Freestyle pilots want a small camera quadcopter with a live digital picture, ready to fly once they add a battery and pair their radio. They buy it from specialist dealers, who also repair it. A bent arm should be a counter job, done from very little spare stock. The lens glass must not touch flat ground when the aircraft lands on its nose.

We build about 1,500 a year. We are a light metalworking and moulding shop. We cannot cut carbon-fibre sheet, and we have no printers for plastic parts.

It must take these parts:
- 3.5 × 2.5 inch T-mount propellers (1.5 mm shaft, two M2 screws 5 mm apart)
- a digital video set: camera 20 mm wide with two M2 threads a side, 6 mm apart; transmitter 30.5 × 32.5 × 14.5 mm with M1.6 threads on a 25.5 mm square; antenna stem 3.4 mm
- the pilot's own 4S, 850 mAh pack of about 100 g, with an XT30 plug and a 20 mm strap

| Need | Target or limit |
|---|---|
| Size over turning propellers | 250 mm wide, 205 mm long at most |
| Mass without battery | 230 g at most |
| Hover | 12 min at 63 W |
| Propeller speed under load, full pack (16.8 V) | 38,000 rpm |
| Thrust in short bursts | at least 5 times flying weight |
| Picture | no propeller within 60° of the lens axis |
| Camera tilt | level to at least 35° up, set by hand without tools, holds in a hard landing |
| Hard landing | 69 N upward at one motor; battery presses on its seat with 30 N |
| Pulling the battery plug | 40 N, up to 30° off its line |
| Changing an arm | hand tools, no soldering |
| Use | outdoors, −10 to 40 °C |
| Factory cost without battery | €280 at most |

---

I start with flying weight. Motors, propellers, video set and electronics come to about 115 g, and a metal frame with its fittings will bring the aircraft to around 200 g. With the pack that is about 3 N, so the burst target asks for 15 N, or 3.8 N a rotor.

The speed target picks the winding. A small outrunner under a propeller runs at roughly three quarters of its free speed. At 16.8 V, 3,100 rpm a volt gives 52,080 rpm free, and 38,000 is 73% of that. I choose a bought 1504 motor of that winding, driving the propeller directly. Its bench thrust is 4.25 N. The ideal power for that thrust through an 88.9 mm disc is 72 W. At a figure of merit of 0.5 it becomes 144 W, or 0.036 N·m at 38,000 rpm. The motor gives 0.00308 N·m an ampere, so 0.038 N·m at 12.4 A. That is a thin margin, and a thrust stand must confirm it.

**Keeping the blades out of the picture**

A square layout at the length limit puts the motors 116 mm apart. With the lens about 72 mm ahead of centre, the front discs then begin 55° off its axis, inside the forbidden 60°. Spreading the motors to 133 mm across and closing them to 93 mm fore and aft moves that edge to 72°. It leaves 4.1 mm between the front and rear discs, and the swept outline is 222 × 182 mm.

The discs set the length, so a long body adds nothing to it. I could stack the video transmitter on the flight board, but the board with its plugs reaches 8.3 mm above the deck, and another 14.5 mm makes 22.8 mm before any air. In line, with the board in front and the transmitter behind, 20 mm standoffs are enough and leave 5.5 mm over the transmitter for wires.

**An arm that a dealer can change**

A one-piece frame has fewer screws, but one bent arm scraps it. I use four separate arms between a main plate and a belly plate. Each has a standoff screw at its bend and is notched at its end for a screw shared with its neighbour, which stops it swinging. Two arms are simply turned over, so the dealer stocks one part for four corners.

Carbon sheet is out. Glass laminate has about a quarter of aluminium's stiffness and would halve the arm's natural frequency. 7075-T6 it is. In the hard landing, 69 N acts 52.4 mm outside the plate's edge, where the arm is 7.26 mm wide and 4 mm thick: 187 MPa against a yield of 503. The main plate works harder. The arm levers against its rim with about 300 N, 3.9 mm from the screw. Counting only 5.2 mm of metal beside the hole, 2 mm thick, that gives 340 MPa.

I keep all three plates at 2 mm. They weigh about 45 g together, and 3 mm would use up the mass allowance.

The arm has a weakness. Its stiffness is about 52 N/mm and it carries some 17 g, so it rings near 275 Hz. Hover needs about 16,000 rpm, which is 267 Hz. The board therefore sits on silicone grommets, and flight logs must show whether that and filtering are enough. A 5 mm arm is the fallback, for about 7 g more.

Moulded TPU cups guard the arm tips. The motor screws' heads bear on them, so the clamp is soft and thread lock has to hold the screws.

**Lens, tilt and nose**

Clamp screws would hold the camera's tilt, but the pilot would need a key. Instead, a disc on each side of the camera turns in a recess of an aluminium cage plate, pressed there by two screws with wave washers of 12 N. Four washers, two rubbing faces each, friction 0.25 and a radius of 8.85 mm hold 0.21 N·m. The battery's 30 N means about 31 g of shock. The 8.4 g camera, with its mass within 5 mm of the axis, then needs only 0.013 N·m. Slots in the discs stop the tilt at 0 and 40°. Silicone inserts between discs and camera damp vibration.

The camera's own hood tongues reach 17.4 mm from the tilt axis. A rim of 16.5 mm, set a little behind that axis, would guard the glass, but the tongues could stand about 2 mm proud and touch first, and such a knock may turn the camera. The cage's rim is therefore struck from the tilt axis itself, with a radius of 18 mm. At every tilt the hood stays 0.6 mm inside it and the glass 4.2 mm.

**Fifty amperes through a small plug**

Four motors at 12.4 A draw 50 A, while the XT30 is rated 15 A lasting and 30 A peak. The plug is fixed by the pilots' packs, so the flight controller allows 30 A for 2 s, then 15 A. The motors' full 50 A would exceed the plug's peak rating, and a plug overheating beside a lithium pack can start a fire. At 0.7 mΩ a 30 A burst puts 1.3 J into 0.7 g of brass, about 5 K.

A socket on a loose lead would pull on its solder joints and could reach a propeller. I stand it upright instead, on a laminate carrier under the top plate, with its cups potted in epoxy. The 40 N pull loads 70 mm² of cup surface at 0.57 MPa and draws the carrier up against the plate, not against its screws. A moulded collar takes the sideways share.

**Making and joining it**

The cost aim favours flat parts. Plates and arm outlines are laser cut. The arm's holes are too fine for our laser, so they are drilled and milled. Standoffs are turned from drawn bar. Only the two cage plates are milled from both sides. Guards, tail holder, lead covers and collar are moulded, each with a flat face to part on. The tail holder grips the video antenna's stem, leaning back 30°, and needs slides and a loose pin in its mould. Motors, propellers, video set, receiver and fasteners are bought.

Motor leads run along the arms under taped covers and are soldered to the board. The transmitter's harness has a six-way plug and the receiver a four-way one, so they cannot be swapped.

Assembly starts on the bare main plate: press nuts, transmitter, board screws. Arms, belly plate, standoffs, guards and motors follow. Then come the board with its battery leads, the receiver, tail holder and cage. The top plate passes over the standing socket, the collar drops on, and the propellers go last.

For an arm change, three motor screws and six belly screws come out and the lead cover peels off. The motor stays on its leads.

**Against the brief**

- Parts to be taken: met. Their holes, threads and stem are drawn to the sizes given, and 21 mm slots take the 20 mm strap.
- Size: met, 222 × 182 mm.
- Mass: not shown yet. My tally with the metal frame is about 210 g, only 20 g under the limit, and the first aircraft must be weighed.
- Hover: missed. 850 mAh at 14.8 V gives 63 W for 12 minutes only if the pack is emptied, which ruins it. With a fifth kept back it lasts 9.6 minutes. Would the buyer take that? Scaled from this pack, one for the full 12 minutes would weigh about 160 g, and the four rotors' 17 N would then be only 4.7 times flying weight.
- Propeller speed and thrust: missed. The bench figure gives 17 N, 5.6 times flying weight, at 50 A. Power follows the cube of speed, so 30 A leaves 32,000 rpm and 4 times. Standing still, the blades may reach the current peak near 32,000 rpm, which would leave about 4 times, or 3 at 30 A. If the thrust stand confirms the 17 N, would the buyer take packs with an XT60 plug? If the stand shows less, a stronger motor is needed as well.
- Picture: met, 72°.
- Tilt: range met, 0 to 40°. The hold is met by calculation for a landing on the arms, 0.21 N·m against 0.013. It is also met on the nose, on flat ground: the rim touches before the hood, and 69 N on an aircraft of 310 g is 23 g of shock, less than the 31 g above. On the hood, 4.5 mm off the axis at 20° of tilt, the same 69 N would make 0.31 N·m, and a stone between the cage plates can still strike there and turn the camera. To hold those 0.31 N·m, the washers must go from 12 to about 18 N; a blow farther off the axis could still turn it. The rim is to be tested, and the picture checked for its edges: seen from the glass they begin 66° off the lens axis, and the camera's 155° reaches 77°.
- Lens glass: met, 4.2 mm. The strength of the nose in a crash is to be tested.
- Hard landing: the arm meets it by calculation, 187 MPa against 503. The main plate's 340 MPa assumes that the standoff screw holds it down close to the rim; how the screws really share the load is to be tested in a drop. The battery's 30 N gives about 19 MPa in the top plate.
- Plug pull: met by calculation, 0.57 MPa in the epoxy, which holds some 10 MPa on clean metal, and, at 30° off line, about 63 N on the collar's two screws, which bear about 1,700 N each. The current limits, 30 A for 2 s and then 15 A, keep to the plug's two ratings.
- Arm change: met, nine screws, fresh tape and fresh thread lock.
- Temperature: to be tested in flight. At full throttle in still air the board overheats; it needs the propellers' wind. One jammed in grass makes none, so the flight controller stops the motors when the back-EMF shows a jammed propeller.
- Damp: open. Wet grass can short the bare board, and a protective coating, not in the model yet, must be specified.
- Cost: not costed. Flat laser-cut plates, one arm for four corners and bought motors serve it, but the €280 isn't shown. Prices for the bought parts, the video set above all, and the moulds' share at 1,500 a year must be added up before release.

design.py (build123d, millimetres) builds the pieces and their assembly, and ends with product, the parts list, where each made piece names the folder of its shop programs. Its other words: bodies: what moves as one, the first standing still; joins: how the copies of a body hold; joints: a tree, each at 0 in the pose drawn; holds_by: the pair that keeps a setting, or hand, or load; stops: copies that meet at the end of a range; cables: drawn only; order: each copy with the way it comes from, and how far; show: about six seconds of the product at work; yearly: how many are made in a year; spec: the ratings, loads, sizes and flows of such a product; drives: what moves each axis; balances: it walks, flies, swims or balances. Part 1 of 2:

FILE: design.py
"""3.5-inch freestyle FPV quadcopter. The nose points to -y; +x is the aircraft's left."""

import functools
import math

from build123d import *


# ---- Layout
MOTOR_X, MOTOR_Y = 66.5, 46.5
POST_X, POST_Y = 21.5, 12.75  # the four standoffs on the arm roots
TAIL_X, TAIL_Y = 16, 46.5  # the two at the tail
KEY_X = 19.2  # the screw that the two arms of a side share
STACK = 25.5  # standard square of flight boards and video units
BOARD_Y, VIDEO_Y = -25.5, 25.5

# ---- Screws
M2, M2_CORE, M2_PITCH, M2_CLEAR, M2_CLOSE = 2, 1.6, 0.4, 2.2, 2.1
M16, M16_PITCH, M16_CLEAR = 1.6, 0.35, 1.8
BUTTON_D, BUTTON_H = 3.5, 1.2
SUNK_D, SUNK_H, SINK_D = 3.8, 1.2, 4.1  # DIN 7991 head, and its countersink
HEX_FLATS, HEX_H = 4, 1.6  # ISO 4032 nut
NUT_D, NUT_H, NUT_SHANK, NUT_GRIP = 5, 1.5, 3.2, 0.15  # press nut; its knurl stands so much over the hole, and is drawn smooth

# ---- Heights. The aircraft stands on the heads of its motor screws.
PLATE_T, ARM_T, GUARD_FLOOR = 2, 4, 1.6
POST_D, POST_L, POST_THREAD, POST_DRILL = 4, 20, 5.5, 7
ARM_Z = BUTTON_H + GUARD_FLOOR
BELLY_Z = ARM_Z - PLATE_T
MAIN_Z = ARM_Z + ARM_T
DECK_Z = MAIN_Z + PLATE_T
TOP_Z = DECK_Z + POST_L
ROOF_Z = TOP_Z + PLATE_T

# ---- Plates. An outline is a list of round corners (x, y, radius, radius of the hollow arc to the next; 0 is straight).
EAR_R = 3.7
TOP_SIDE = [(12.5, -42.8, 1.5, 0), (16.3, -42.8, 1.5, 105), (POST_X, -POST_Y, EAR_R, 22), (POST_X, POST_Y, EAR_R, 80), (TAIL_X, TAIL_Y, EAR_R, 55)]
MAIN_SIDE = [(15.2, -58.3, 2, 115), (POST_X, -POST_Y, EAR_R, 34), (POST_X, POST_Y, EAR_R, 108), (TAIL_X, TAIL_Y, EAR_R, 42)]
BELLY_SIDE = [(13.5, -13.5, 6, 0), (POST_X, -POST_Y, EAR_R, 38), (POST_X, POST_Y, EAR_R, 0), (13.5, 13.5, 6, 100)]
TOP_NOSE_R, MAIN_NOSE_R, BELLY_NOSE_R = 45, 110, 100
STRAP_L, STRAP_W, STRAP_X, STRAP_Y = 21, 3.4, 13.8, 16.9
MOUNT_D, MOUNT_Y = 3, -22.3  # holes for an action camera mount
TOP_VENT = [(14.3, 24, 0.9), (12.9, 35.3, 0.9), (7.6, 28.1, 0.9)]
VEE_W, VEE_TIP, VEE_END, VEE_DOT = 1.6, 32.4, (5.4, 38.6), (37.5, 1.9)
SOCKET_Y, SOCKET_GAP, SOCKET_GAP_Y = -29.5, (16, 12.3, 2), -30.8
BOARD_WINDOW = [(7.6, -50.3, 1), (7.6, -34, 1), (3.5, -22.5, 1)]
VIDEO_WINDOW = [(3.7, 22.5, 1), (9.6, 41.9, 1, 60)]
MAIN_VENT = [(12.4, 22.9, 0.9), (16.6, 22.9, 0.9), (15, 31.2, 0.9)]
SPARE_X, SPARE_Y = 10, (-28.6, 30.6)  # two pairs of holes, each 20 apart
SLIT_W, SLIT = 1.6, [(6, -15.3), (16.1, -16), (16.1, -6)]  # frees the board's rear screws on springy tongues
BELLY_SLOT, BELLY_SLOT_AT = (7.4, 3.8), (11.6, 11.4)
BELLY_VENT = [(3, 12.3, 0.8), (-3, 12.3, 0.8), (0, 9.6, 0.8)]

# ---- Arms and guards: x runs along the arm, with the motor's axis at the origin
ARM_ANGLE = math.degrees(math.atan2(MOTOR_Y - POST_Y, MOTOR_X - POST_X))
ARM_L = math.hypot(MOTOR_X - POST_X, MOTOR_Y - POST_Y)
ARM_NECK, ARM_ROOT = 5.7, 7.4
ROOT_IN, ROOT_OUT, ROOT_GAP = 16.3, 23, 0.2  # the root between the plates
LOBE_AT, LOBE_ANGLE, LOBE_R, NOTCH_R = 12, 47.5, 2.9, 2.6
FOOT_PCD, FOOT_ANGLES, FOOT_SLOT, SHAFT_RELIEF = 9, (45, 135, -45), 1.5, 4.5
GUARD_WALL, GUARD_PLAY, GUARD_END, DRAFT = 1.3, 0.05, -9, 1
COVER_L, COVER_W, COVER_BRIM, COVER_H, COVER_WALL, COVER_AT = 24, 5.4, 6.9, 2, 0.6, -31.5

# ---- Motor 1504
BELL_D, BELL_Z, SEAT_Z, SEAT_D = 21.6, 3.4, 13.45, 8.4
BASE_T, BASE_D, TUBE_D, TUBE_H = 1.5, 13, 6, 9
BEARING_BORE, BEARING_D, BEARING_W = 2, 5, 2.5
STATOR_D, STATOR_H, STATOR_Z, TEETH, POLES = 15, 4, 4.6, 12, 14
AIR_GAP, MAGNET_T, FLUX_T, COIL_OVER = 0.15, 1.1, 0.6, 0.9
MAGNET_R = STATOR_D / 2 + AIR_GAP
FLUX_R = MAGNET_R + MAGNET_T
STUD_D, STUD_L, SHAFT_BELOW, SHIM_T, CLIP_T, CLIP_GROOVE = 1.5, 4, 1.05, 0.15, 0.4, 1.5
SPOKES, CROWN_Z, PROP_SCREWS = 5, 11, 5

# ---- Propeller 3.5 x 2.5 inch
PROP_PITCH, BLADES, HUB_D, HUB_H = 63.5, 3, 10.5, 5
ROOT_ANGLE, CAMBER, DROOP, HUB_BORE, TRAILING_T = 25, 0.015, 0.7, 1.5, 0.2
HUB_CORES, HUB_CORE_R, HUB_CORE_H = [(0, 2.9), (0, -2.9)], 1.3, 3.8  # pockets under the hub
# Stations: radius, trailing edge, leading edge, thickness. The root flares into the hub.
BLADE = [(3.4, -3.1, 3.3, 3), (5.6, -3.7, 4.1, 2.3), (8, -4.6, 5.2, 1.6), (13, -5.7, 6.4, 1.15), (18, -6.4, 7.2, 0.95), (24, -6.4, 7.7, 0.85), (30, -6.1, 7.5, 0.75),
         (36, -5.8, 6.8, 0.65), (40, -5.8, 5.8, 0.6), (42.5, -5.9, 4.8, 0.55), (44, -5.9, 3.7, 0.5)]
CW_CLOCK = 15  # the clockwise propeller's blades lie so far round from its screws

# ---- Camera cage, drawn in (y, z)
CAGE_X, CAGE_T, CAGE_RIM, CAGE_RECESS, CAGE_INNER_RECESS = 13.5, 4, 1.8, 1, 0.4
RING_AT, RING_R = (-58.8, 23.6), 18  # round the tilt axis, and clear of the camera's hood, which reaches 17.4 from it
PIVOT, TILT, TILT_SWING = (-58.8, 23.6), 20, 20
BAR_AT, BAR_BOSS = (-54.5, 38.3), 2.9
CAGE_FEET, CAGE_TOP_Y, CAGE_RAIL = (-56.6, -48.6), -40.4, 3.5
CAGE_BACK, CAGE_TAB_END, WINDOW_BACK, WINDOW_R, RAIL_NOTCH_R = -45, -37.5, -47.3, 6, 1.5
CAGE_IN, CAGE_OUT = CAGE_X - CAGE_T / 2, CAGE_X + CAGE_T / 2
DISC_D, DISC_T, DISC_PLAY, DISC_SCREW_R = 23, 1.5, 0.15, 8.85
WAVE_D, WAVE_T, WAVE_FREE, WAVE_FITTED = 5, 0.15, 0.7, 0.5  # the friction springs under the tilt screws' heads
DISC_X = CAGE_IN + CAGE_RECESS - DISC_T
OVAL_R, OVAL_FRONT, OVAL_BACK = 5.8, 3.3, -2.4
OVAL_CORNER = 1.5  # the insert's front is square behind the cage's web, and keys it in the disc
INSERT_LIP, INSERT_WAIST, INSERT_SQUEEZE = 0.7, 0.3, 0.2  # its flange springs against the disc at both ends, and clears the washers
CAMERA_W, CAMERA_H, CAMERA_BACK, CAMERA_FRONT, CAMERA_SCREWS = 20, 19.5, -5.5, 9, 6
LENS_D, LENS_FRONT, HOOD_FRONT, GLASS_D = 19.2, 12, 14.2, 14.5

# ---- Tail holder and antennas
HOLDER_H, HOLDER_KNEE, HOLDER_BACK, HOLDER_FOOT, HOLDER_WALL, HOLDER_FLAT, SLEEVE_D = 16.2, 4.1, 54.4, 49.6, 3, 11, 7
EAVE_Y, EAVE_T = 49, 1.5
SLEEVE_GRIP, SLEEVE_BAND, SLEEVE_PLAY = 0.15, 4, 0.1  # the sleeves grip in a band at their top and are free below it
MAST_AT, MAST_LEAN, MAST_D, MAST_SOCKET_D, MAST_BLEND = (55.8, 26.3), 30, 3.4, 6.4, 2.5
MAST_IN, MAST_BORE, MAST_LEDGE, MAST_LEAD_SLOT = 9, 3.25, 1.2, 2.4  # the stem stops on two ledges; the slot between them passes its leads' U.FL plugs, one after the other
MAST_OUT, CAP_D, CAP_TOP_D, CAP_H, CAP_DOME = 31, 16.5, 15.9, 17, 0.7
DIPOLE_L, DIPOLE_AT, DIPOLE_H, DIPOLE_BODY, DIPOLE_STEM = 52, -28.3, 2.6, 16, 6.3

# ---- Battery socket: XT30
XT_L, XT_W, XT_H, XT_CORNER, XT_PINS, XT_CUP, XT_CUP_D = 10.2, 5.2, 9.3, 1.7, 5, 4, 2.8
COLLAR_L, COLLAR_W, COLLAR_H, COLLAR_FLANGE, COLLAR_EAR, COLLAR_SCREW_X = 14.4, 8.8, 9.5, 2, 7.2, 10.4
COLLAR_LEDGE, COLLAR_PLAY = 0.5, 0.3
BOSS_L, BOSS_W, BOSS_R, CARRIER_T, WELL_W = 11.6, 6.6, 1.5, 2, 3.6  # the socket's carrier under the top plate
BOSS_H = PLATE_T + COLLAR_FLANGE

# ---- Electronics
BOARD_W, BOARD_T, BOARD_R, BOARD_HOLE = 34, 1.6, 3, 3.2
GROMMET_D, GROMMET_UNDER, GROMMET_OVER, STOP_D, STOP_L = 4.4, 2.2, 1.4, 3.5, 3
BOARD_Z = DECK_Z + HEX_H + GROMMET_UNDER
PAD_IN, PAD_PITCH, SIDE_PAD_Y, PAD_HOLE = 15.6, 3.6, -4.7, 1.1  # motor pads, on the board
SUPPLY_PAD, SUPPLY_HOLE, CAP_HOLE = (2.7, 14.3), 2.6, 0.9
USB_Y, VIDEO_PLUG, VIDEO_WAYS, RECEIVER_PLUG, RECEIVER_WAYS = 5.5, (-2.3, -7), 6, (-13.6, 5.4), 4
SHELF_T, SHELF_Y, RECEIVER, TAPE_T = 1, -18.5, (18, 11, 3), 0.5
CAPACITOR_D, CAPACITOR_L, CAPACITOR_PITCH, CAPACITOR_X, CAPACITOR_GAP, CAPACITOR_RISE = 8, 14, 3.5, 8, 0.5, 1
CAP_PADS = [(CAPACITOR_X + side * CAPACITOR_PITCH / 2, 15.4) for side in (-1, 1)]
BURST_AMPS, BURST_SECONDS, HELD_AMPS = 30, 2, 15  # the flight controller's limits on the battery's current
VIDEO_W, VIDEO_L, VIDEO_H = 30.5, 32.5, 14.5
LEAD_D, LEAD_PITCH, SUPPLY_LEAD_D, PLUG_H = 1.3, 1.4, 2.4, 2.9  # silicone leads, 26 AWG to the motors and 16 AWG from the battery; JST SH plugs

UP = (Align.CENTER, Align.CENTER, Align.MIN)
DOWN = (Align.CENTER, Align.CENTER, Align.MAX)


def polar(radius, angle, centre=(0, 0)):
    return centre[0] + radius * math.cos(math.radians(angle)), centre[1] + radius * math.sin(math.radians(angle))


def pair(x, y):
    return [(x, y), (-x, y)]


def square(y):
    return pair(STACK / 2, y - STACK / 2) + pair(STACK / 2, y + STACK / 2)


def outline(corners):
    """A face round corners (x, y, r, hollow) in anticlockwise order. A negative r is an inside corner; hollow joins a corner to the next by a concave arc."""
    corners = [(Vector(c[0], c[1]), c[2], c[3] if len(c) > 3 else 0) for c in corners]
    spans = []
    for (a, ra, hollow), (b, rb, _) in zip(corners, corners[1:] + corners[:1]):
        gap, way = (b - a).length, (b - a).normalized()
        out = Vector(way.Y, -way.X)
        if hollow:
            run = ((ra + hollow) ** 2 - (rb + hollow) ** 2 + gap**2) / (2 * gap)
            centre = a + way * run + out * math.sqrt((ra + hollow) ** 2 - run**2)
            na, nb = (centre - a).normalized(), (centre - b).normalized()
            edge = Edge.make_three_point_arc(a + na * ra, centre - (na + nb).normalized() * hollow, b + nb * rb)
        else:
            lean = (ra - rb) / gap
            na = nb = way * lean + out * math.sqrt(1 - lean**2)
            edge = Edge.make_line(a + na * ra, b + nb * rb)
        spans.append((edge, na, nb))
    edges = []
    for (centre, r, _), (_, _, enter), (edge, leave, _) in zip(corners, spans[-1:] + spans, spans):
        if r:
            edges.append(Edge.make_tangent_arc(centre + enter * r, Vector(-enter.Y, enter.X), centre + leave * r))
        edges.append(edge)
    return Face(Wire(edges))


def both_sides(side, nose=0):
    """The corners of the right side, nose to tail, and their mirror image."""
    hollows = [nose] + [c[3] if len(c) > 3 else 0 for c in side[:-1]]
    return side + [(-c[0], c[1], c[2], h) for c, h in zip(side, hollows)][::-1]


def flipped(corners, sx=1, sy=1):
    return [(sx * x, sy * y, r) for x, y, r in corners][:: sx * sy]


POSTS = pair(POST_X, -POST_Y) + pair(POST_X, POST_Y)
TAIL_POSTS = pair(TAIL_X, TAIL_Y)
KEYS = pair(KEY_X, 0)
CAGE_SCREWS = [p for y in CAGE_FEET for p in pair(CAGE_X, y)]
NOSE_SCREWS = pair(CAGE_X, CAGE_TOP_Y)
COLLAR_SCREWS = pair(COLLAR_SCREW_X, SOCKET_Y)


# ================ Frame plates


def make_top_plate():
    with BuildPart() as plate:
        with BuildSketch():
            add(outline(both_sides(TOP_SIDE, TOP_NOSE_R)))
            with Locations(pair(STRAP_X, 0)):
                SlotOverall(STRAP_L, STRAP_W, rotation=90, mode=Mode.SUBTRACT)
            with Locations((0, STRAP_Y), (0, -STRAP_Y)):
                SlotOverall(STRAP_L, STRAP_W, mode=Mode.SUBTRACT)
            with Locations((0, SOCKET_GAP_Y)):
                RectangleRounded(*SOCKET_GAP, mode=Mode.SUBTRACT)
            add([outline(flipped(TOP_VENT, s)) for s in (1, -1)], mode=Mode.SUBTRACT)
            left, right = (-VEE_END[0], VEE_END[1], VEE_W / 2), (*VEE_END, VEE_W / 2)
            add(outline([(0, VEE_TIP, VEE_W / 2), right, (0, VEE_TIP + 2.2, -0.6), left]), mode=Mode.SUBTRACT)
        extrude(amount=PLATE_T)
        with Locations(Plane.XY.offset(PLATE_T)):
            with Locations(POSTS + TAIL_POSTS):
                CounterSinkHole(M2_CLEAR / 2, SINK_D / 2, counter_sink_angle=90)
            with Locations(NOSE_SCREWS + COLLAR_SCREWS):
                Hole(M2_CLEAR / 2)
            with Locations(pair(CAGE_X, MOUNT_Y)):
                Hole(MOUNT_D / 2)
            with Locations((0, VEE_DOT[0])):
                Hole(VEE_DOT[1] / 2)
    return plate.part


def make_main_plate():
    with BuildPart() as plate:
        with BuildSketch():
            add(outline(both_sides(MAIN_SIDE, MAIN_NOSE_R)))
            add([outline(both_sides(BOARD_WINDOW)), outline(both_sides(VIDEO_WINDOW))], mode=Mode.SUBTRACT)
            add([outline(flipped(MAIN_VENT, sx, sy)) for sx in (1, -1) for sy in (1, -1)], mode=Mode.SUBTRACT)
            start, (x, y), end = SLIT
            bend = (x - 2.6, y + 2.7)
            slit = [(*start, SLIT_W / 2), (*bend, 2.6 + SLIT_W / 2), (*end, SLIT_W / 2), (*bend, SLIT_W / 2 - 2.6)]
            add([outline(flipped(slit, s)) for s in (1, -1)], mode=Mode.SUBTRACT)
        extrude(amount=PLATE_T)
        with Locations(Plane.XY.offset(PLATE_T)):
            with Locations(POSTS + TAIL_POSTS + CAGE_SCREWS + square(BOARD_Y) + [p for y in SPARE_Y for p in pair(SPARE_X, y)]):
                Hole(M2_CLEAR / 2)
            with Locations(square(VIDEO_Y)):
                Hole(M16_CLEAR / 2)
            with Locations(KEYS):
                Hole(NUT_SHANK / 2)
    return plate.part


def make_belly_plate():
    """Its countersinks are on top here; it is fitted face down."""
    with BuildPart() as plate:
        with BuildSketch():
            add(outline(both_sides(BELLY_SIDE, BELLY_NOSE_R)))
            for sx in (1, -1):
                add(outline(flipped(BELLY_VENT, 1, sx)), mode=Mode.SUBTRACT)
                for sy in (1, -1):
                    with Locations((sx * BELLY_SLOT_AT[0], sy * BELLY_SLOT_AT[1])):
                        SlotOverall(*BELLY_SLOT, rotation=45 * sx * sy, mode=Mode.SUBTRACT)
        extrude(amount=PLATE_T)
        with Locations(Plane.XY.offset(PLATE_T)), Locations(POSTS + KEYS):
            CounterSinkHole(M2_CLEAR / 2, SINK_D / 2, counter_sink_angle=90)
    return plate.part


def on_arm(x, y):
    """A place of the frame, in the coordinates of the rear left arm."""
    return tuple(Vector(x - MOTOR_X, y - MOTOR_Y).rotate(Axis.Z, -ARM_ANGLE))[:2]


FOOT_HOLES = [polar(FOOT_PCD / 2, a) for a in FOOT_ANGLES]


def arm_tip(grow=0):
    """The forked tip: two lobes, the notch between them and the boss of the third motor screw."""
    corners = [(-8.7, -ARM_NECK / 2 - 12, -12), (*polar(LOBE_AT, -LOBE_ANGLE), LOBE_R), (8.1, 0, -NOTCH_R), (*polar(LOBE_AT, LOBE_ANGLE), LOBE_R),
               (-0.9, 8.1, -NOTCH_R), (*FOOT_HOLES[1], 2.7), (-8.1, ARM_NECK / 2 + NOTCH_R, -NOTCH_R)]
    return [(x, y, r + grow) for x, y, r in corners]


def foot_holes():
    """Two holes, and a slot that also takes motors with a wider circle."""
    with BuildSketch(mode=Mode.PRIVATE) as holes:
        with Locations(FOOT_HOLES[:2]):
            Circle(M2_CLEAR / 2)
        with Locations(polar((FOOT_PCD + FOOT_SLOT) / 2, FOOT_ANGLES[2])):
            SlotCenterToCenter(FOOT_SLOT, M2_CLEAR, rotation=FOOT_ANGLES[2])
    return holes.sketch


def arm_outline():
    heel = (on_arm(ROOT_OUT + 6.2, 6.5)[0], -ARM_ROOT / 2 - 6, -6)
    shoulder = (on_arm(ROOT_IN + 1.5, POST_Y)[0], ARM_ROOT / 2 - 1.5, 1.5)
    return outline([(*on_arm(ROOT_OUT, ROOT_GAP), 0), heel, *arm_tip(), shoulder, (*on_arm(ROOT_IN, ROOT_GAP), 0)])


def make_arm():
    with BuildPart() as arm:
        extrude(arm_outline(), amount=ARM_T, dir=(0, 0, 1))
        extrude(foot_holes(), amount=ARM_T, mode=Mode.SUBTRACT)
        with Locations((-ARM_L, 0), on_arm(KEY_X, 0)):
            Hole(M2_CLOSE / 2)
        Hole(SHAFT_RELIEF / 2)  # clears the motor's shaft and clip
    return arm.part


def shelf_outline():
    ear, front = (STACK / 2, BOARD_Y + STACK / 2, 2.4), SHELF_Y - RECEIVER[1] / 2
    return outline(both_sides([(RECEIVER[0] / 2 - 1.5, front + 1.5, 1.5, 25), (*ear, 60)]))


def make_receiver_shelf():
    with BuildPart() as shelf:
        extrude(shelf_outline(), amount=SHELF_T, dir=(0, 0, 1))
        with Locations(square(BOARD_Y)[2:]):
            Hole(M2_CLEAR / 2)
    return shelf.part


def spacer(length):
    """A round bar with an M2 thread in each end."""
    r, edge, tip = POST_D / 2, 0.2, M2_CORE / 2 * math.tan(math.radians(31))
    end = [(0, POST_DRILL + tip), (M2_CORE / 2, POST_DRILL), (M2_CORE / 2, POST_THREAD), (M2 / 2, POST_THREAD), (M2 / 2, 0), (r - edge, 0), (r, edge)]
    with BuildPart() as bar:
        with BuildSketch(Plane.XZ):
            Polygon(*end, *[(x, length - z) for x, z in reversed(end)], align=None)
        revolve(axis=Axis.Z)
    return bar.part


def make_standoff():
    return spacer(POST_L)


def make_cross_bar():
    return spacer(2 * CAGE_IN)


# ================ Mouldings


def make_lead_cover():
    """A hat section over the motor's leads. Its brims carry peelable transfer tape"""
    with BuildPart() as cover:
        with BuildSketch(Plane.YZ):
            Rectangle(COVER_W, COVER_H, align=(Align.CENTER, Align.MIN))
            Rectangle(COVER_BRIM, COVER_WALL, align=(Align.CENTER, Align.MIN))
            Rectangle(COVER_W - 2 * COVER_WALL, COVER_H - COVER_WALL, align=(Align.CENTER, Align.MIN), mode=Mode.SUBTRACT)
        extrude(amount=COVER_L / 2, both=True)
    return cover.part


def guard_outline(grow):
    tail = [(2 * GUARD_END, side * (ARM_NECK / 2 + 0.16 + grow), 0) for side in (1, -1)]
    return outline(arm_tip(grow) + tail)


def guard(hand):
    """A cup round the arm's tip; z = 0 is its sole."""
    height = GUARD_FLOOR + ARM_T
    with BuildPart() as cup:
        extrude(guard_outline(GUARD_WALL + GUARD_PLAY).moved(Pos(Z=height)), amount=height, dir=(0, 0, -1), taper=DRAFT)
        extrude(guard_outline(GUARD_PLAY + 0.07).moved(Pos(Z=height)), amount=ARM_T, dir=(0, 0, -1), taper=DRAFT, mode=Mode.SUBTRACT)
        split(bisect_by=Plane((GUARD_END, 0, GUARD_FLOOR), z_dir=Vector(1, 0, 0).rotate(Axis.Y, -DRAFT)))
        extrude(foot_holes(), amount=GUARD_FLOOR, mode=Mode.SUBTRACT)
        with Locations(arm_tip()[2][:2]):
            Cone(3.4, 1, 1, align=UP, mode=Mode.SUBTRACT)  # facet under the notch
        if hand < 0:
            mirror(about=Plane.XZ, mode=Mode.REPLACE)
    return cup.part


def make_guard_a():
    return guard(1)


def make_guard_b():
    return guard(-1)


MAST_FRAME = Pos(0, MAST_AT[0], MAST_AT[1] - DECK_Z) * Rot(X=-MAST_LEAN)


def holder_wall(z, back, lean):
    """The bumper's plan at height z; lean is the draft that it has lost there."""
    side = [(TAIL_X - 1.6, TAIL_Y + 0.2 + lean), (TAIL_X + 1.6, TAIL_Y + 2.6 - lean), (HOLDER_FLAT, back - lean), (HOLDER_FLAT - 1, back - HOLDER_WALL + lean)]
    points = side[:3] + [(-x, y) for x, y in side[2::-1]] + [(-side[3][0], side[3][1]), side[3]]
    return Face(Wire.make_polygon([(x, y, z) for x, y in points]))


def sleeve_bore():
    """Wide at the sole, where the standoff enters, and tight in the band at the top."""
    free, tight, band = (POST_D + SLEEVE_PLAY) / 2, (POST_D - SLEEVE_GRIP) / 2, HOLDER_H - SLEEVE_BAND
    with BuildPart(mode=Mode.PRIVATE) as bore:
        with BuildSketch(Plane.XZ):
            Polygon((0, 0), (free + 0.2, 0), (free, band - 1), (tight, band), (tight, HOLDER_H), (0, HOLDER_H), align=None)
        revolve(axis=Axis.Z)
    return bore.part


def mast_bore():
    """z = 0 is its mouth: lead-in, seat, and two ledges with the slot for the plugs between them."""
    seat, end = MAST_BORE / 2, -MAST_IN - MAST_LEDGE
    with BuildPart(mode=Mode.PRIVATE) as bore:
        with BuildSketch(Plane.XZ):
            Polygon((0, 0), (0, end), (seat, end), (seat, -0.5), (seat + 0.3, 0), align=None)
        revolve(axis=Axis.Z)
        with BuildSketch(Plane.XY.offset(end)):
            Rectangle(MAST_SOCKET_D, MAST_SOCKET_D)
            Rectangle(MAST_SOCKET_D, MAST_LEAD_SLOT, mode=Mode.SUBTRACT)
        extrude(amount=MAST_LEDGE, mode=Mode.SUBTRACT)
    return bore.part


def make_tail_holder():
    """Bumper and antenna holder, sleeved on the tail standoffs."""
    lean = (HOLDER_H - HOLDER_KNEE) * math.tan(math.radians(DRAFT))
    with BuildPart() as holder:
        loft([holder_wall(0, HOLDER_FOOT, 0), holder_wall(HOLDER_KNEE, HOLDER_BACK, 0), holder_wall(HOLDER_H, HOLDER_BACK, lean)], ruled=True)
        with BuildSketch(Plane.XY.offset(HOLDER_H)):  # the eave over the antenna's leads
            add(outline(both_sides([(TAIL_X - 2.5, EAVE_Y, 0), (HOLDER_FLAT, HOLDER_BACK - HOLDER_WALL / 2, 0)])))
        extrude(amount=-EAVE_T)
        with Locations(MAST_FRAME):
            Cylinder(MAST_SOCKET_D / 2, MAST_IN + MAST_LEDGE, align=DOWN, rotation=(0, 0, -90))
        fillet([e for e in holder.edges(Select.NEW) if e.center().Y > HOLDER_BACK - 0.5 and e.center().Z < HOLDER_H - 0.1], MAST_BLEND)
        with Locations(MAST_FRAME):
            add(mast_bore(), mode=Mode.SUBTRACT)
        with Locations(TAIL_POSTS):
            Cone(SLEEVE_D / 2 + 0.1, SLEEVE_D / 2 - 0.15, HOLDER_H, align=UP)
            add(sleeve_bore(), mode=Mode.SUBTRACT)
    return holder.part


def xt_outline(length, width, corner, r=0.3):
    """The XT30's keyed outline: its minus end, toward -x, has the corners off."""
    x, y = length / 2 - r, width / 2 - r
    return outline([(x, -y, r), (x, y, r), (corner - x, y, r), (-x, y - corner, r), (-x, corner - y, r), (corner - x, -y, r)])


def make_socket_collar():
    """It is lowered over the socket and the carrier's boss, and steadies the socket against the plug's side load."""
    with BuildPart() as collar:
        with BuildSketch() as flange:
            SlotCenterToCenter(2 * COLLAR_SCREW_X, COLLAR_EAR)
            RectangleRounded(COLLAR_L + 2 * COLLAR_LEDGE, COLLAR_W + 2 * COLLAR_LEDGE, 2.2)
            fillet(flange.vertices().filter_by(lambda v: abs(abs(v.Y) - COLLAR_EAR / 2) < 0.01 and abs(v.X) < COLLAR_SCREW_X - 1), 2)
        extrude(amount=COLLAR_FLANGE)
        extrude(xt_outline(COLLAR_L, COLLAR_W, 1.8, 1.5), amount=COLLAR_H, dir=(0, 0, 1), taper=DRAFT)
        pocket = xt_outline(XT_L + COLLAR_PLAY, XT_W + COLLAR_PLAY, XT_CORNER, 0.4).moved(Pos(Z=COLLAR_H))
        extrude(pocket, amount=COLLAR_H, dir=(0, 0, -1), taper=-DRAFT, mode=Mode.SUBTRACT)
        with BuildSketch():
            RectangleRounded(BOSS_L + COLLAR_PLAY, BOSS_W + COLLAR_PLAY, BOSS_R)
        extrude(amount=COLLAR_FLANGE + COLLAR_PLAY / 2, mode=Mode.SUBTRACT)
        with Locations(pair(COLLAR_SCREW_X, 0)):
            Hole(M2_CLEAR / 2)
    return collar.part


def make_socket_carrier():
    """The socket stands on its boss, with the soldered cups potted in the well. z = 0 lies against the top plate."""
    with BuildPart() as carrier:
        with BuildSketch():
            SlotCenterToCenter(2 * COLLAR_SCREW_X, COLLAR_EAR)
        extrude(amount=-CARRIER_T)
        with BuildSketch():
            RectangleRounded(BOSS_L, BOSS_W, BOSS_R)
        extrude(amount=BOSS_H)
        with BuildSketch():
            SlotCenterToCenter(XT_PINS, WELL_W)
        extrude(amount=BOSS_H, both=True, mode=Mode.SUBTRACT)
        with Locations(pair(COLLAR_SCREW_X, 0)):
            Hole(NUT_SHANK / 2)
    return carrier.part


# ================ Camera cage. Its plates lie flat here: x is the product's y, y its z, with the origin on the tilt axis.


def in_cage(y, z):
    return y - PIVOT[0], z - PIVOT[1]


def tilted(ahead, up=0):
    """A place ahead of the tilt axis and above the lens's axis, as the camera is set."""
    return polar(up, 90 - TILT, polar(ahead, 180 - TILT))


DISC_SCREWS = [tilted(0, DISC_SCREW_R), tilted(0, -DISC_SCREW_R)]


@functools.cache
def cage_sketches():
    """The outline, the window, and the recess inside the rim."""
    ring, bar = in_cage(*RING_AT), in_cage(*BAR_AT)
    deck, top, rail = DECK_Z - PIVOT[1], TOP_Z - PIVOT[1], DECK_Z + CAGE_RAIL - PIVOT[1]
    back, tab, post = CAGE_BACK - PIVOT[0], CAGE_TAB_END - PIVOT[0], WINDOW_BACK - PIVOT[0]
    with BuildSketch(mode=Mode.PRIVATE) as rim:
        add(outline([(back - 0.9, deck - 1, 0), (back + 1.6, top - CAGE_RAIL - 1.6, -1.6), (tab - 0.5, top - CAGE_RAIL + 0.5, 0.5), (tab - 0.5, top - 0.5, 0.5),
                     (back + 0.4, top + 1.5, -1.5, 30), (*bar, BAR_BOSS), (*ring, RING_R)]))
        split(bisect_by=Plane((0, deck, 0), z_dir=(0, 1, 0)))
    lobe = (*DISC_SCREWS[1], -2.85)
    middle = sum(CAGE_FEET) / 2 - PIVOT[0]
    notch = [(middle - 2.1, rail - 0.5, -0.5), (middle, rail, RAIL_NOTCH_R), (middle + 2.1, rail - 0.5, -0.5)]  # between the rail's two screws
    window = outline([(post - 0.8, rail + 0.8, 0.8), (post - 0.8, 1, 0.8), (*tilted(OVAL_FRONT), WINDOW_R), lobe, (0.9, rail + 0.8, 0.8), *notch])
    inside = RING_R - CAGE_RIM
    recess = outline([(*polar(inside - 1.58, 235, ring), 1.6), (2, -8, 1.6), (post - 1.8, 0, 1.6), (post - 1.8, top - 1, 1.6), (bar[0] + 1.5, bar[1] - 4.5, 1.6), (*bar, -2.6),
                      (*polar(inside - 1.58, 99, ring), 1.6), (*ring, inside)])
    return rim.face(), window, recess


def cage_plate(hand):
    """z = 0 is the inner face. hand 1 is the left plate."""
    rim, window, recess = cage_sketches()
    with BuildPart() as plate:
        extrude(rim, amount=CAGE_T, dir=(0, 0, 1))
        extrude(window, amount=CAGE_T, dir=(0, 0, 1), mode=Mode.SUBTRACT)
        extrude(recess.moved(Pos(Z=CAGE_T)), amount=CAGE_RECESS, dir=(0, 0, -1), mode=Mode.SUBTRACT)
        extrude(recess, amount=CAGE_INNER_RECESS, dir=(0, 0, 1), mode=Mode.SUBTRACT)
        Cylinder(DISC_D / 2 + DISC_PLAY, CAGE_RECESS, align=UP, mode=Mode.SUBTRACT)  # the disc turns in this seat
        with Locations(DISC_SCREWS):
            Hole(M2 / 2)
        with Locations(in_cage(*BAR_AT)):
            Hole(M2_CLEAR / 2)
        with Locations([(*in_cage(y, z + CAGE_RAIL / 2), CAGE_T / 2) for y, z in cage_threads()]):
            Cylinder(M2 / 2, CAGE_RAIL + 2, rotation=(90, 0, 0), mode=Mode.SUBTRACT)
        if hand < 0:
            mirror(about=Plane.YZ, mode=Mode.REPLACE)
    return plate.part


def cage_threads():
    """Where the upright threads begin: two through the bottom rail, one through the tab."""
    return [(y, DECK_Z) for y in CAGE_FEET] + [(CAGE_TOP_Y, TOP_Z - CAGE_RAIL)]


def make_cage_plate_left():
    return cage_plate(1)


def make_cage_plate_right():
    return cage_plate(-1)


def oval(longer=0, narrower=0):
    """The insert's outline; x points along the lens."""
    x, y = OVAL_FRONT + OVAL_R + longer - OVAL_CORNER, OVAL_R - narrower - OVAL_CORNER
    return outline([(x, -y, OVAL_CORNER), (x, y, OVAL_CORNER), (OVAL_BACK - longer - narrower, 0, OVAL_R - narrower)])


def disc_slots():
    """The tilt screws pass through them, and their ends are the stops."""
    swing = TILT_SWING - math.degrees((M2_CLEAR - M2) / 2 / DISC_SCREW_R)
    with BuildSketch(mode=Mode.PRIVATE) as slots:
        for middle in (90, -90):
            with BuildLine(mode=Mode.PRIVATE) as path:
                CenterArc((0, 0), DISC_SCREW_R, middle - swing, 2 * swing)
            SlotArc(path.wire(), M2_CLEAR)
    return slots.sketch


def make_camera_disc():
    with BuildPart() as disc:
        with BuildSketch():
            Circle(DISC_D / 2)
            add([oval(), disc_slots()], mode=Mode.SUBTRACT)
        extrude(amount=DISC_T)
    return disc.part


INSERT_FLANGE = DISC_X - CAMERA_W / 2 + INSERT_SQUEEZE
INSERT_H = DISC_X + DISC_T - CAMERA_W / 2 - 0.1


def camera_section():
    """Across the lens's axis: x is the camera's width, y its height."""
    w, h = CAMERA_W / 2, CAMERA_H / 2
    return outline(both_sides([(6.5, 1 - h, 1), (w - 1, -5.2, 1), (w - 1, 5.2, 1), (6.5, h - 1, 1)]))


def make_camera_insert():
    """z = 0 lies against the camera's side."""
    with BuildPart() as insert:
        extrude(oval(INSERT_LIP, INSERT_WAIST), amount=INSERT_FLANGE, dir=(0, 0, 1))
        extrude(oval().moved(Pos(Z=INSERT_FLANGE)), amount=INSERT_H - INSERT_FLANGE, dir=(0, 0, 1))
        with Locations((OVAL_FRONT, CAMERA_SCREWS / 2), (OVAL_FRONT, -CAMERA_SCREWS / 2)):
            Hole(M2_CLOSE / 2)
        with BuildSketch(), Locations((-3.2, 0)):
            SlotOverall(5, 1.8)  # for cameras with one screw a side
        extrude(amount=INSERT_H, mode=Mode.SUBTRACT)
    return insert.part


# ================ Flight board

FRONT_PADS = [[(side * (PAD_PITCH * (k + 0.5) - 0.4 * (k == 2)), -PAD_IN) for k in range(3)] for side in (1, -1)]
SIDE_PADS = [[(side * PAD_IN, SIDE_PAD_Y + PAD_PITCH * k) for k in (-1, 0, 1)] for side in (1, -1)]


def make_flight_board():
    with BuildPart() as board:
        with BuildSketch():
            RectangleRounded(BOARD_W, BOARD_W, BOARD_R)
        extrude(amount=BOARD_T)
        with Locations(square(0)):
            Hole(BOARD_HOLE / 2)
        for pads, hole in ((pair(*SUPPLY_PAD), SUPPLY_HOLE), (CAP_PADS, CAP_HOLE), (sum(FRONT_PADS + SIDE_PADS, []), PAD_HOLE)):
            with Locations(pads):
                Hole(hole / 2)
    return board.part


# ================ Bought: the motor, part by part. z = 0 is its mounting face.


def make_motor_base():
    with BuildPart() as base:
        with BuildSketch():
            with PolarLocations(0, 2, 45, 180):
                SlotOverall(BASE_D, BASE_D - FOOT_PCD)
            Circle(TUBE_D / 2 + 1)
        extrude(amount=BASE_T)
        Cylinder(TUBE_D / 2 + 0.3, STATOR_Z, align=UP)
        Cylinder(TUBE_D / 2, TUBE_H, align=UP)
        Hole(BEARING_D / 2 - 0.4)
        with Locations((0, 0, 0), (0, 0, TUBE_H - BEARING_W)):
            Cylinder(BEARING_D / 2, BEARING_W, align=UP, mode=Mode.SUBTRACT)
        with PolarLocations(FOOT_PCD / 2, 4, 45):
            Hole(M2 / 2)
    return base.part


def make_motor_stator():
    with BuildPart() as core:
        with BuildSketch(Plane.XY.offset(STATOR_Z)):
            Circle(STATOR_D / 2)
            Circle(STATOR_D / 2 - 0.6, mode=Mode.SUBTRACT)
            with PolarLocations(STATOR_D / 2, TEETH, 180 / TEETH):
                Rectangle(2, 0.9, mode=Mode.SUBTRACT)
            with PolarLocations(5.3, TEETH):
                Rectangle(3.6, 0.9)
            Circle(TUBE_D / 2 + 0.9)
            Circle(TUBE_D / 2, mode=Mode.SUBTRACT)
        extrude(amount=STATOR_H)
    return core.part


def make_motor_winding():
    """Twelve coils and the ring of their cross-overs."""
    with BuildPart() as winding:
        for plane in (Plane.YZ.rotated((0, 0, 360 * k / TEETH)) for k in range(TEETH)):
            with BuildSketch(plane.offset(4.2)), Locations((0, STATOR_Z + STATOR_H / 2)):
                RectangleRounded(2, STATOR_H + 2 * COIL_OVER, 0.8)
                Rectangle(0.9, STATOR_H, mode=Mode.SUBTRACT)
            extrude(amount=2.5)
        with BuildSketch(Plane.XY.offset(STATOR_Z - 0.7)):
            Circle(4.6)
            Circle(3.6, mode=Mode.SUBTRACT)
        extrude(amount=0.6)
    return winding.part


def ring(outer, bore, height, z=0):
    with BuildPart() as part, Locations((0, 0, z)):
        Cylinder(outer / 2, height, align=UP)
        Hole(bore / 2)
    return part.part


def make_motor_bearing_outer():
    return ring(BEARING_D, 3, BEARING_W)


def make_motor_bearing_inner():
    return ring(2.9, BEARING_BORE, BEARING_W)


def make_motor_flux_ring():
    return ring(2 * (FLUX_R + FLUX_T), 2 * FLUX_R, STATOR_H + 1.2, STATOR_Z - 0.6)


def make_motor_shim():
    return ring(2.9, BEARING_BORE, SHIM_T, -SHIM_T)


def make_motor_magnet():
    with BuildPart() as magnet:
        with BuildSketch(Plane.XZ), Locations((MAGNET_R + MAGNET_T / 2, STATOR_Z + STATOR_H / 2)):
            Rectangle(MAGNET_T, STATOR_H + 0.5)
        revolve(axis=Axis.Z, revolution_arc=21)
    return magnet.part


def make_motor_bell():
    inside = FLUX_R + FLUX_T
    with BuildPart() as bell:
        with BuildSketch(Plane.XZ):
            with BuildLine():
                ThreePointArc((inside + 0.5, BELL_Z), (BELL_D / 2, 6.7), (8.4, 11.4))
                ThreePointArc((8.4, 11.4), (6.4, 12.3), (SEAT_D / 2, 12.7))
                Polyline((SEAT_D / 2, 12.7), (SEAT_D / 2, SEAT_Z), (STUD_D / 2, SEAT_Z), (STUD_D / 2, SEAT_Z - 1), (BEARING_BORE / 2, SEAT_Z - 1), (BEARING_BORE / 2, TUBE_H),
                         (1.4, TUBE_H), (1.4, CROWN_Z), (7, CROWN_Z - 0.3), (8.4, STATOR_Z + STATOR_H + 0.6), (inside, STATOR_Z + STATOR_H + 0.6), (inside, BELL_Z), (inside + 0.5, BELL_Z))
            make_face()
        revolve(axis=Axis.Z)
        with BuildSketch(Plane.XY.offset(TUBE_H)):
            Circle(8.2)
            Circle(SEAT_D / 2 + 0.3, mode=Mode.SUBTRACT)
            with PolarLocations(6, SPOKES), Locations((0, 0.85), (0, -0.85)):
                Rectangle(6, 0.7, mode=Mode.SUBTRACT)  # twin spokes
        extrude(amount=SEAT_Z, mode=Mode.SUBTRACT)
        with Locations(pair(PROP_SCREWS / 2, 0)), Locations((0, 0, TUBE_H + 1)):
            Cylinder(M2 / 2, SEAT_Z, align=UP, mode=Mode.SUBTRACT)
    return bell.part


def make_motor_shaft():
    with BuildPart() as shaft:
        with Locations((0, 0, -SHAFT_BELOW)):
            Cylinder(BEARING_BORE / 2, SHAFT_BELOW + SEAT_Z - 1, align=UP)
            Cylinder(STUD_D / 2, SHAFT_BELOW + SEAT_Z + STUD_L, align=UP)
        chamfer(shaft.edges().group_by(Axis.Z)[-1], 0.2)
        add(ring(3, CLIP_GROOVE, CLIP_T, -SHIM_T - CLIP_T), mode=Mode.SUBTRACT)
    return shaft.part


def make_motor_clip():
    with BuildPart() as clip:
        with BuildSketch(Plane.XY.offset(-SHIM_T - CLIP_T)):
            Circle(1.7)
            Circle(CLIP_GROOVE / 2, mode=Mode.SUBTRACT)
            Rectangle(2, 1.2, align=(Align.MIN, Align.CENTER), mode=Mode.SUBTRACT)
        extrude(amount=CLIP_T)
    return clip.part


# ================ Bought: propellers


def blade_section(station, hand):
    """A four-digit NACA aerofoil, set to the propeller's pitch."""
    radius, trailing, leading, thickness = station
    slope, chord = min(PROP_PITCH / (2 * math.pi * radius), math.tan(math.radians(ROOT_ANGLE))), leading - trailing
    height = HUB_H / 2 - DROOP * (radius / BLADE[-1][0]) ** 3

    def skin(u):  # u runs from -1 at the trailing edge, under the blade to 0 at the nose, and over it to 1
        s = u * u
        half = 5 * (thickness - TRAILING_T / 3) * (0.2969 * abs(u) - 0.126 * s - 0.3516 * s**2 + 0.2843 * s**3 - 0.1036 * s**4) + s * TRAILING_T / 2
        y = leading - s * chord
        return Vector(radius, hand * y, height + y * slope + CAMBER * chord * (4 * s * (1 - s) - 0.5) + math.copysign(half, u))

    steps = [k / 7 for k in range(-7, 8)]
    return Wire([Edge.make_spline([skin(u) for u in steps], parameters=steps), Edge.make_line(skin(1), skin(-1))])


def propeller(hand):
    """hand 1 turns anticlockwise, seen from above. The hub fits the standard T-mount: a 1.5 shaft and two M2 screws 5 apart."""
    blade = Solid.make_loft([blade_section(station, hand) for station in BLADE])
    with BuildPart() as prop:
        Cylinder(HUB_D / 2, HUB_H, align=UP, rotation=(0, 0, 180 / BLADES))
        with PolarLocations(0, BLADES, CW_CLOCK if hand < 0 else 0):
            add(blade)
        with Locations(pair(PROP_SCREWS / 2, 0)):
            Hole(M2_CLEAR / 2)
        with Locations(HUB_CORES):
            Cone(HUB_CORE_R, HUB_CORE_R - 0.1, HUB_CORE_H, align=UP, mode=Mode.SUBTRACT)
        Hole(HUB_BORE / 2)
    return prop.part


def make_propeller_ccw():
    return propeller(1)


def make_propeller_cw():
    return propeller(-1)


# ================ Bought: video set, radio, socket, fasteners


def make_camera():
    """The lens looks along +x; y is the tilt axis."""
    w, h, section = CAMERA_W / 2, CAMERA_H / 2, camera_section()
    with BuildPart() as camera:
        extrude(Plane.YZ.offset(CAMERA_BACK) * section, amount=CAMERA_FRONT - CAMERA_BACK, dir=(1, 0, 0))
        chamfer(camera.edges().group_by(Axis.X)[0], 0.9)
        with BuildSketch(Plane.YZ.offset(2)):  # the seam of its two shells
            Rectangle(2 * CAMERA_W, 2 * CAMERA_H)
            add(offset(section, -0.2, mode=Mode.PRIVATE), mode=Mode.SUBTRACT)
        extrude(amount=-0.25, mode=Mode.SUBTRACT)
        with BuildSketch(Plane.YZ.offset(CAMERA_FRONT)):
            Circle(LENS_D / 2)
        extrude(amount=LENS_FRONT - CAMERA_FRONT)
        with BuildSketch(Plane.XY):  # the tongues that guard the lens, above and below
            add(outline([(1.5, 0, 2), (7.5, -8.6, -5.3), (LENS_FRONT - 0.3, -4.4, 0.3), (HOOD_FRONT - 0.6, -3.2, 0.6), (HOOD_FRONT - 0.6, 3.2, 0.6), (LENS_FRONT - 0.3, 4.4, 0.3), (7.5, 8.6, -5.3)]))
        tongues = extrude(amount=h + 0.3, both=True, mode=Mode.PRIVATE)
        add(tongues & ring(CAMERA_H + 0.5, LENS_D - 3, HOOD_FRONT + 1, -1).rotate(Axis.Y, 90))
        with BuildSketch(Plane.YZ.offset(LENS_FRONT)):
            Circle(GLASS_D / 2)
        extrude(amount=-1.5, mode=Mode.SUBTRACT)
        add(ring(LENS_D - 3, GLASS_D - 1, 0.5, LENS_FRONT - 0.4).rotate(Axis.Y, 90), mode=Mode.SUBTRACT)  # the step of the bezel
        with Locations([(OVAL_FRONT, side * w, z) for side in (1, -1) for z in (CAMERA_SCREWS / 2, -CAMERA_SCREWS / 2)]):
            Cylinder(M2 / 2, 7, rotation=(90, 0, 0), mode=Mode.SUBTRACT)
        with Locations((CAMERA_BACK, 0, 0)):
            Cylinder(1.6, 3, rotation=(0, 90, 0))  # cable boot
    return camera.part


def make_camera_lens():
    with BuildPart() as lens:
        with BuildSketch():
            with BuildLine():
                Polyline((LENS_FRONT + 0.9, 0), (LENS_FRONT - 1.5, 0), (LENS_FRONT - 1.5, GLASS_D / 2), (LENS_FRONT - 0.3, GLASS_D / 2))
                RadiusArc((LENS_FRONT - 0.3, GLASS_D / 2), (LENS_FRONT + 0.9, 0), 23)
            make_face()
        revolve(axis=Axis.X)
    return lens.part

def make_video_unit():
    with BuildPart() as unit:
        with BuildSketch():
            RectangleRounded(VIDEO_W, VIDEO_L, 2)
        extrude(amount=VIDEO_H - 1.4)
        chamfer(unit.edges().group_by(Axis.Z)[0], 0.7)
        with BuildSketch(Plane.XY.offset(VIDEO_H - 1.4)):
            RectangleRounded(VIDEO_W - 1.2, VIDEO_L - 1.2, 2)
        extrude(amount=1.4, taper=30)
        with Locations((0, 8)):
            Box(VIDEO_W, 0.3, 0.4, mode=Mode.SUBTRACT)  # the seam in its sole
        with Locations(square(0)):
            Cylinder(M16 / 2, 4, align=UP, mode=Mode.SUBTRACT)
            with Locations((0, 0, VIDEO_H)):
                Cylinder(1.2, 0.6, align=DOWN, mode=Mode.SUBTRACT)  # the lid's screws
        with BuildSketch(Plane.YZ.offset(VIDEO_W / 2)), Locations((0, 6.8)), GridLocations(2.2, 5, 9, 2):
            SlotOverall(4, 0.8, rotation=-58)  # vents
        extrude(amount=-1, mode=Mode.SUBTRACT)
        with BuildSketch(Plane.YZ.offset(-VIDEO_W / 2)):  # USB-C socket and card slot
            with Locations((0, 9)):
                SlotOverall(8.4, 2.6)
            with Locations((0, 4)):
                Rectangle(11.5, 1.2)
        extrude(amount=4, mode=Mode.SUBTRACT)
        with Locations((0, VIDEO_L / 2, 9)):
            Box(7.4, 3, 2.8, mode=Mode.SUBTRACT)  # harness socket
        with Locations((0, -VIDEO_L / 2, 10.5)):
            Cylinder(1.8, 5, rotation=(90, 0, 0))  # boot of the camera cable
    return unit.part


def make_video_antenna():
    """z = 0 is the mouth of its holder."""
    top = MAST_OUT + CAP_H
    with BuildPart() as antenna:
        with BuildSketch(Plane.XZ) as cap:
            with BuildLine():
                Polyline((0, top + CAP_DOME), (0, MAST_OUT), (CAP_D / 2, MAST_OUT), (CAP_TOP_D / 2, top))
                TangentArc((0, top + CAP_DOME), (CAP_TOP_D / 2, top), tangent=(1, 0))
            make_face()
            fillet(cap.vertices().sort_by(Axis.X)[-2:], 0.6)
        revolve(axis=Axis.Z)
        with Locations((0, 0, MAST_OUT)):
            Cylinder(MAST_D / 2, MAST_IN + MAST_OUT, align=DOWN)
            Cone(MAST_D / 2, 2.8, 1.5, align=DOWN)
    return antenna.part


def make_t_antenna():
    """The dipole lies along y, its lead leaves toward -x, and z = 0 is its underside."""
    end = DIPOLE_BODY / 2
    with BuildPart() as antenna:
        with BuildSketch():
            add(outline(both_sides([(0.5, 1.5 - end, 0.5), (1.35, -1.8, 0.8), (1.35, 1.8, 0.8), (0.5, end - 1.5, 0.5)])))
        extrude(amount=DIPOLE_H)
        chamfer(antenna.edges().group_by(Axis.Z)[-1] + antenna.edges().group_by(Axis.Z)[0], 0.3)
        with Locations((0, 0, DIPOLE_H / 2)):
            Cylinder(0.65, DIPOLE_L, rotation=(90, 0, 0))
            Cone(1.25, 0.9, DIPOLE_STEM - 1, align=UP, rotation=(0, -90, 0))
            with Locations((0, end - 0.75), (0, 0.75 - end)):
                Cylinder(1.2, 1.5, rotation=(90, 0, 0))  # collars
            with Locations((0.5 - DIPOLE_STEM, 0)):
                Cylinder(1.15, 1, rotation=(0, 90, 0))
    return antenna.part


def make_receiver():
    with BuildPart() as receiver:
        Box(*RECEIVER, align=UP)
        fillet(receiver.edges().filter_by(Axis.X), 1)
    return receiver.part


def make_foam_tape():
    with BuildPart() as tape:
        Box(12, 6, TAPE_T, align=UP)
    return tape.part


def make_capacitor():
    """Its leads leave at z = 0."""
    with BuildPart() as can:
        Cylinder(CAPACITOR_D / 2, CAPACITOR_L, align=UP)
        fillet(can.edges().filter_by(GeomType.CIRCLE), 0.5)
        with Locations((0, 0, 2)):
            Torus(CAPACITOR_D / 2 + 0.3, 0.6, mode=Mode.SUBTRACT)
    return can.part


def make_staking():
    """A bead of adhesive between the capacitor's end and the board's edge, round its legs. The origin is on the board's rear top edge"""
    with BuildPart() as bead:
        with BuildSketch(Plane.YZ):
            Polygon((0, 0), (-2.4, 0), (-2.4, 0.6), (CAPACITOR_GAP, 3.2), (CAPACITOR_GAP, -BOARD_T), (0, -BOARD_T), align=None)
        extrude(amount=2.6, both=True)
        with Locations(pair(CAPACITOR_PITCH / 2, 0)):
            Box(1, 6, 1.6, align=UP, mode=Mode.SUBTRACT)
    return bead.part


def make_battery_socket():
    with BuildPart() as shell:
        extrude(xt_outline(XT_L, XT_W, XT_CORNER), amount=XT_H, dir=(0, 0, 1))
        extrude(xt_outline(XT_L - 1.3, XT_W - 1.3, XT_CORNER - 0.4).moved(Pos(Z=XT_H)), amount=5.5, dir=(0, 0, -1), mode=Mode.SUBTRACT)
        with Locations(pair(XT_PINS / 2, 0)):
            Hole(1)
    return shell.part


def make_battery_pin():
    with BuildPart() as pin:
        Cylinder(1, XT_H - 0.8, align=UP)
        fillet(pin.edges().group_by(Axis.Z)[-1], 0.7)
        Cylinder(XT_CUP_D / 2, XT_CUP, align=DOWN)
    return pin.part


def make_potting():
    """The epoxy in the carrier's well, round the cups and leads. z = 0 lies against the socket"""
    with BuildPart() as plug:
        with BuildSketch():
            SlotCenterToCenter(XT_PINS, WELL_W)
        extrude(amount=-BOSS_H - CARRIER_T)
        with Locations(pair(XT_PINS / 2, 0)):
            CounterBoreHole(SUPPLY_LEAD_D / 2, XT_CUP_D / 2, XT_CUP)
    return plug.part


def make_board_grommet():
    with BuildPart() as grommet:
        Cylinder(GROMMET_D / 2, GROMMET_UNDER + BOARD_T + GROMMET_OVER, align=UP)
        Hole(M2 / 2)
        chamfer(grommet.edges().filter_by(GeomType.CIRCLE), 0.25)
        add(ring(2 * GROMMET_D, BOARD_HOLE, BOARD_T, GROMMET_UNDER), mode=Mode.SUBTRACT)
    return grommet.part


def make_board_stop():
    """Its knurl is drawn smooth"""
    return ring(STOP_D, M2, STOP_L)


def make_wave_washer():
    """Drawn as the ring that it fills when fitted."""
    return ring(WAVE_D, M2_CLEAR, WAVE_FITTED)


def hex_key(z, flats, depth):
    with BuildSketch(Plane.XY.offset(z), mode=Mode.PRIVATE) as key:
        RegularPolygon(flats / 2, 6, major_radius=False)
    return Solid.extrude(key.sketch.face(), (0, 0, -depth))


def make_button_screw(length):
    with BuildPart() as screw:
        with BuildSketch(Plane.XZ):
            with BuildLine():
                Polyline((0.95, BUTTON_H), (0, BUTTON_H), (0, -length), (M2 / 2 - 0.2, -length), (M2 / 2, 0.2 - length), (M2 / 2, 0), (BUTTON_D / 2, 0), (BUTTON_D / 2, 0.3))
                RadiusArc((BUTTON_D / 2, 0.3), (0.95, BUTTON_H), -1.8)
            make_face()
        revolve(axis=Axis.Z)
        add(hex_key(BUTTON_H, 1.3, 0.9), mode=Mode.SUBTRACT)
    return screw.part


def make_sunk_screw(length):
    rim = (SINK_D - SUNK_D) / 2
    with BuildPart() as screw:
        with BuildSketch(Plane.XZ):
            Polygon((0, 0), (0, -length), (M2 / 2 - 0.2, -length), (M2 / 2, 0.2 - length), (M2 / 2, (M2 - SINK_D) / 2), (SUNK_D / 2, -rim), (SUNK_D / 2, 0), align=None)
        revolve(axis=Axis.Z)
        add(hex_key(0, 1.3, 0.8), mode=Mode.SUBTRACT)
    return screw.part


def make_cap_screw(d, head, length):
    with BuildPart() as screw:
        Cylinder(head / 2, d, align=UP)
        chamfer(screw.edges().group_by(Axis.Z)[-1], d / 12)
        Cylinder(d / 2, length, align=DOWN)
        add(hex_key(d, 1.5, d / 2), mode=Mode.SUBTRACT)
    return screw.part


def make_hex_nut():
    with BuildPart() as nut:
        with BuildSketch():
            RegularPolygon(HEX_FLATS / 2, 6, major_radius=False)
        extrude(amount=HEX_H)
        Hole(M2 / 2)
    return nut.part


def make_lock_nut():
    with BuildPart() as nut:
        add(make_hex_nut())
        Cylinder(1.9, 2.2, align=UP)
        Hole(M2 / 2)
    return nut.part


def make_press_nut():
    with BuildPart() as nut:
        Cylinder(NUT_D / 2, NUT_H, align=UP)
        chamfer(nut.edges().group_by(Axis.Z)[-1], 0.3)
        Cylinder((NUT_SHANK + NUT_GRIP) / 2, 1.5, align=DOWN)
        Hole(M2 / 2)
    return nut.part


# ================ Places

# Rotors: name, side, end, hand, angle of the propeller's screws
ROTORS = [("front left", 1, -1, 1, 187), ("front right", -1, -1, -1, 86.5), ("rear right", -1, 1, 1, 277), ("rear left", 1, 1, -1, -6)]
FACE_DOWN = Rot(Y=180)
TIPS = [Pos(sx * MOTOR_X, sy * MOTOR_Y) * Rot(Z=math.degrees(math.atan2(sy * (MOTOR_Y - POST_Y), sx * (MOTOR_X - POST_X)))) for _, sx, sy, _, _ in ROTORS]
HANDS = [sx * sy for _, sx, sy, _, _ in ROTORS]  # an arm of hand -1 is the same piece turned over
STATORS = [tip * Pos(Z=MAIN_Z) for tip in TIPS]
BELLS = [Pos(sx * MOTOR_X, sy * MOTOR_Y, MAIN_Z) * Rot(Z=angle) for _, sx, sy, _, angle in ROTORS]
BEARING_SEATS = [Pos(Z=0), Pos(Z=TUBE_H - BEARING_W)]
CAMERA_AT = Pos(0, *PIVOT) * Rot(X=-TILT) * Rot(Z=-90)
CAGE_PLANES = [Plane((s * CAGE_IN, *PIVOT), x_dir=(0, s, 0), z_dir=(s, 0, 0)).location for s in (1, -1)]
CAMERA_SIDES = [CAMERA_AT * Rot(X=-90 * s) for s in (1, -1)]  # z points outward, x along the lens
STOP_Z = BOARD_Z + BOARD_T + GROMMET_OVER
SHELF_Z = STOP_Z + STOP_L
SOCKET_AT = Pos(0, SOCKET_Y, TOP_Z + BOSS_H)
MAST_PLACE = Pos(Z=DECK_Z) * MAST_FRAME
DIPOLE_PLACE = STATORS[0] * Pos(DIPOLE_AT, 0, COVER_H)
BOARD_EDGE = Pos(CAPACITOR_X, BOARD_Y + BOARD_W / 2, BOARD_Z + BOARD_T)
CAPACITOR_PLACE = BOARD_EDGE * Pos(0, CAPACITOR_GAP, CAPACITOR_RISE) * Rot(X=-90)
TILT_PLACES = [side * Pos(0, s * DISC_SCREW_R, DISC_X - WAVE_FITTED) for side in CAMERA_SIDES for s in (1, -1)]

if __name__ == "__main__":
    arm, standoff, cover, disc, insert = make_arm(), make_standoff(), make_lead_cover(), make_camera_disc(), make_camera_insert()
    guard_a, guard_b, prop_ccw, prop_cw = make_guard_a(), make_guard_b(), make_propeller_ccw(), make_propeller_cw()
    base, stator, winding, bell, flux_ring = make_motor_base(), make_motor_stator(), make_motor_winding(), make_motor_bell(), make_motor_flux_ring()
    outer, inner, magnet, shaft, shim, clip = make_motor_bearing_outer(), make_motor_bearing_inner(), make_motor_magnet(), make_motor_shaft(), make_motor_shim(), make_motor_clip()
    button = {length: make_button_screw(length) for length in (4, 5, 7, 8, 16)}
    sunk = {length: make_sunk_screw(length) for length in (6, 10, 12)}
    camera_screw, video_screw, washer = make_cap_screw(M2, 3.8, 5), make_cap_screw(M16, 3, 5), make_wave_washer()
    hex_nut, lock_nut, press_nut, grommet, stop, pin = make_hex_nut(), make_lock_nut(), make_press_nut(), make_board_grommet(), make_board_stop(), make_battery_pin()
    assembly = Compound(children=[
        Pos(Z=MAIN_Z) * make_main_plate(),  # Main plate-1
        Pos(Z=ARM_Z) * FACE_DOWN * make_belly_plate(),  # Belly plate-1
        Pos(Z=TOP_Z) * make_top_plate(),  # Top plate-1
        *[tip * (Pos(Z=ARM_Z) if hand > 0 else Pos(Z=MAIN_Z) * Rot(X=180)) * arm for tip, hand in zip(TIPS, HANDS)],  # Arm
        *[Pos(*p, DECK_Z) * standoff for p in POSTS + TAIL_POSTS],  # Standoff
        *[Pos(*p, DECK_Z) * press_nut for p in KEYS],  # Press nut
        *[Pos(*p, BELLY_Z) * FACE_DOWN * sunk[10] for p in KEYS],  # Arm key screw
        *[Pos(*p, BELLY_Z) * FACE_DOWN * sunk[12] for p in POSTS],  # Arm screw
        *[Pos(*p, MAIN_Z) * FACE_DOWN * button[5] for p in TAIL_POSTS + CAGE_SCREWS],  # Frame screw
        *[Pos(*p, ROOF_Z) * button[5] for p in NOSE_SCREWS],  # Frame screw
        *[Pos(*p, ROOF_Z) * sunk[6] for p in POSTS + TAIL_POSTS],  # Top plate screw
        *[tip * Pos(Z=BUTTON_H) * guard_a for tip, hand in zip(TIPS, HANDS) if hand > 0],  # Motor guard A
        *[tip * Pos(Z=BUTTON_H) * guard_b for tip, hand in zip(TIPS, HANDS) if hand < 0],  # Motor guard B
        *[tip * Pos(x, hand * y, BUTTON_H) * FACE_DOWN * button[7] for tip, hand in zip(TIPS, HANDS) for x, y in FOOT_HOLES],  # Motor screw
        *[place * Pos(X=COVER_AT) * cover for place in STATORS],  # Lead cover
        *[place * base for place in STATORS],  # Motor base
        *[place * stator for place in STATORS],  # Motor stator
        *[place * winding for place in STATORS],  # Motor winding
        *[place * seat * outer for place in STATORS for seat in BEARING_SEATS],  # Motor bearing outer ring
        *[place * seat * inner for place in BELLS for seat in BEARING_SEATS],  # Motor bearing inner ring
        *[place * bell for place in BELLS],  # Motor bell
        *[place * flux_ring for place in BELLS],  # Motor flux ring
        *[place * Rot(Z=360 * k / POLES) * magnet for place in BELLS for k in range(POLES)],  # Motor magnet
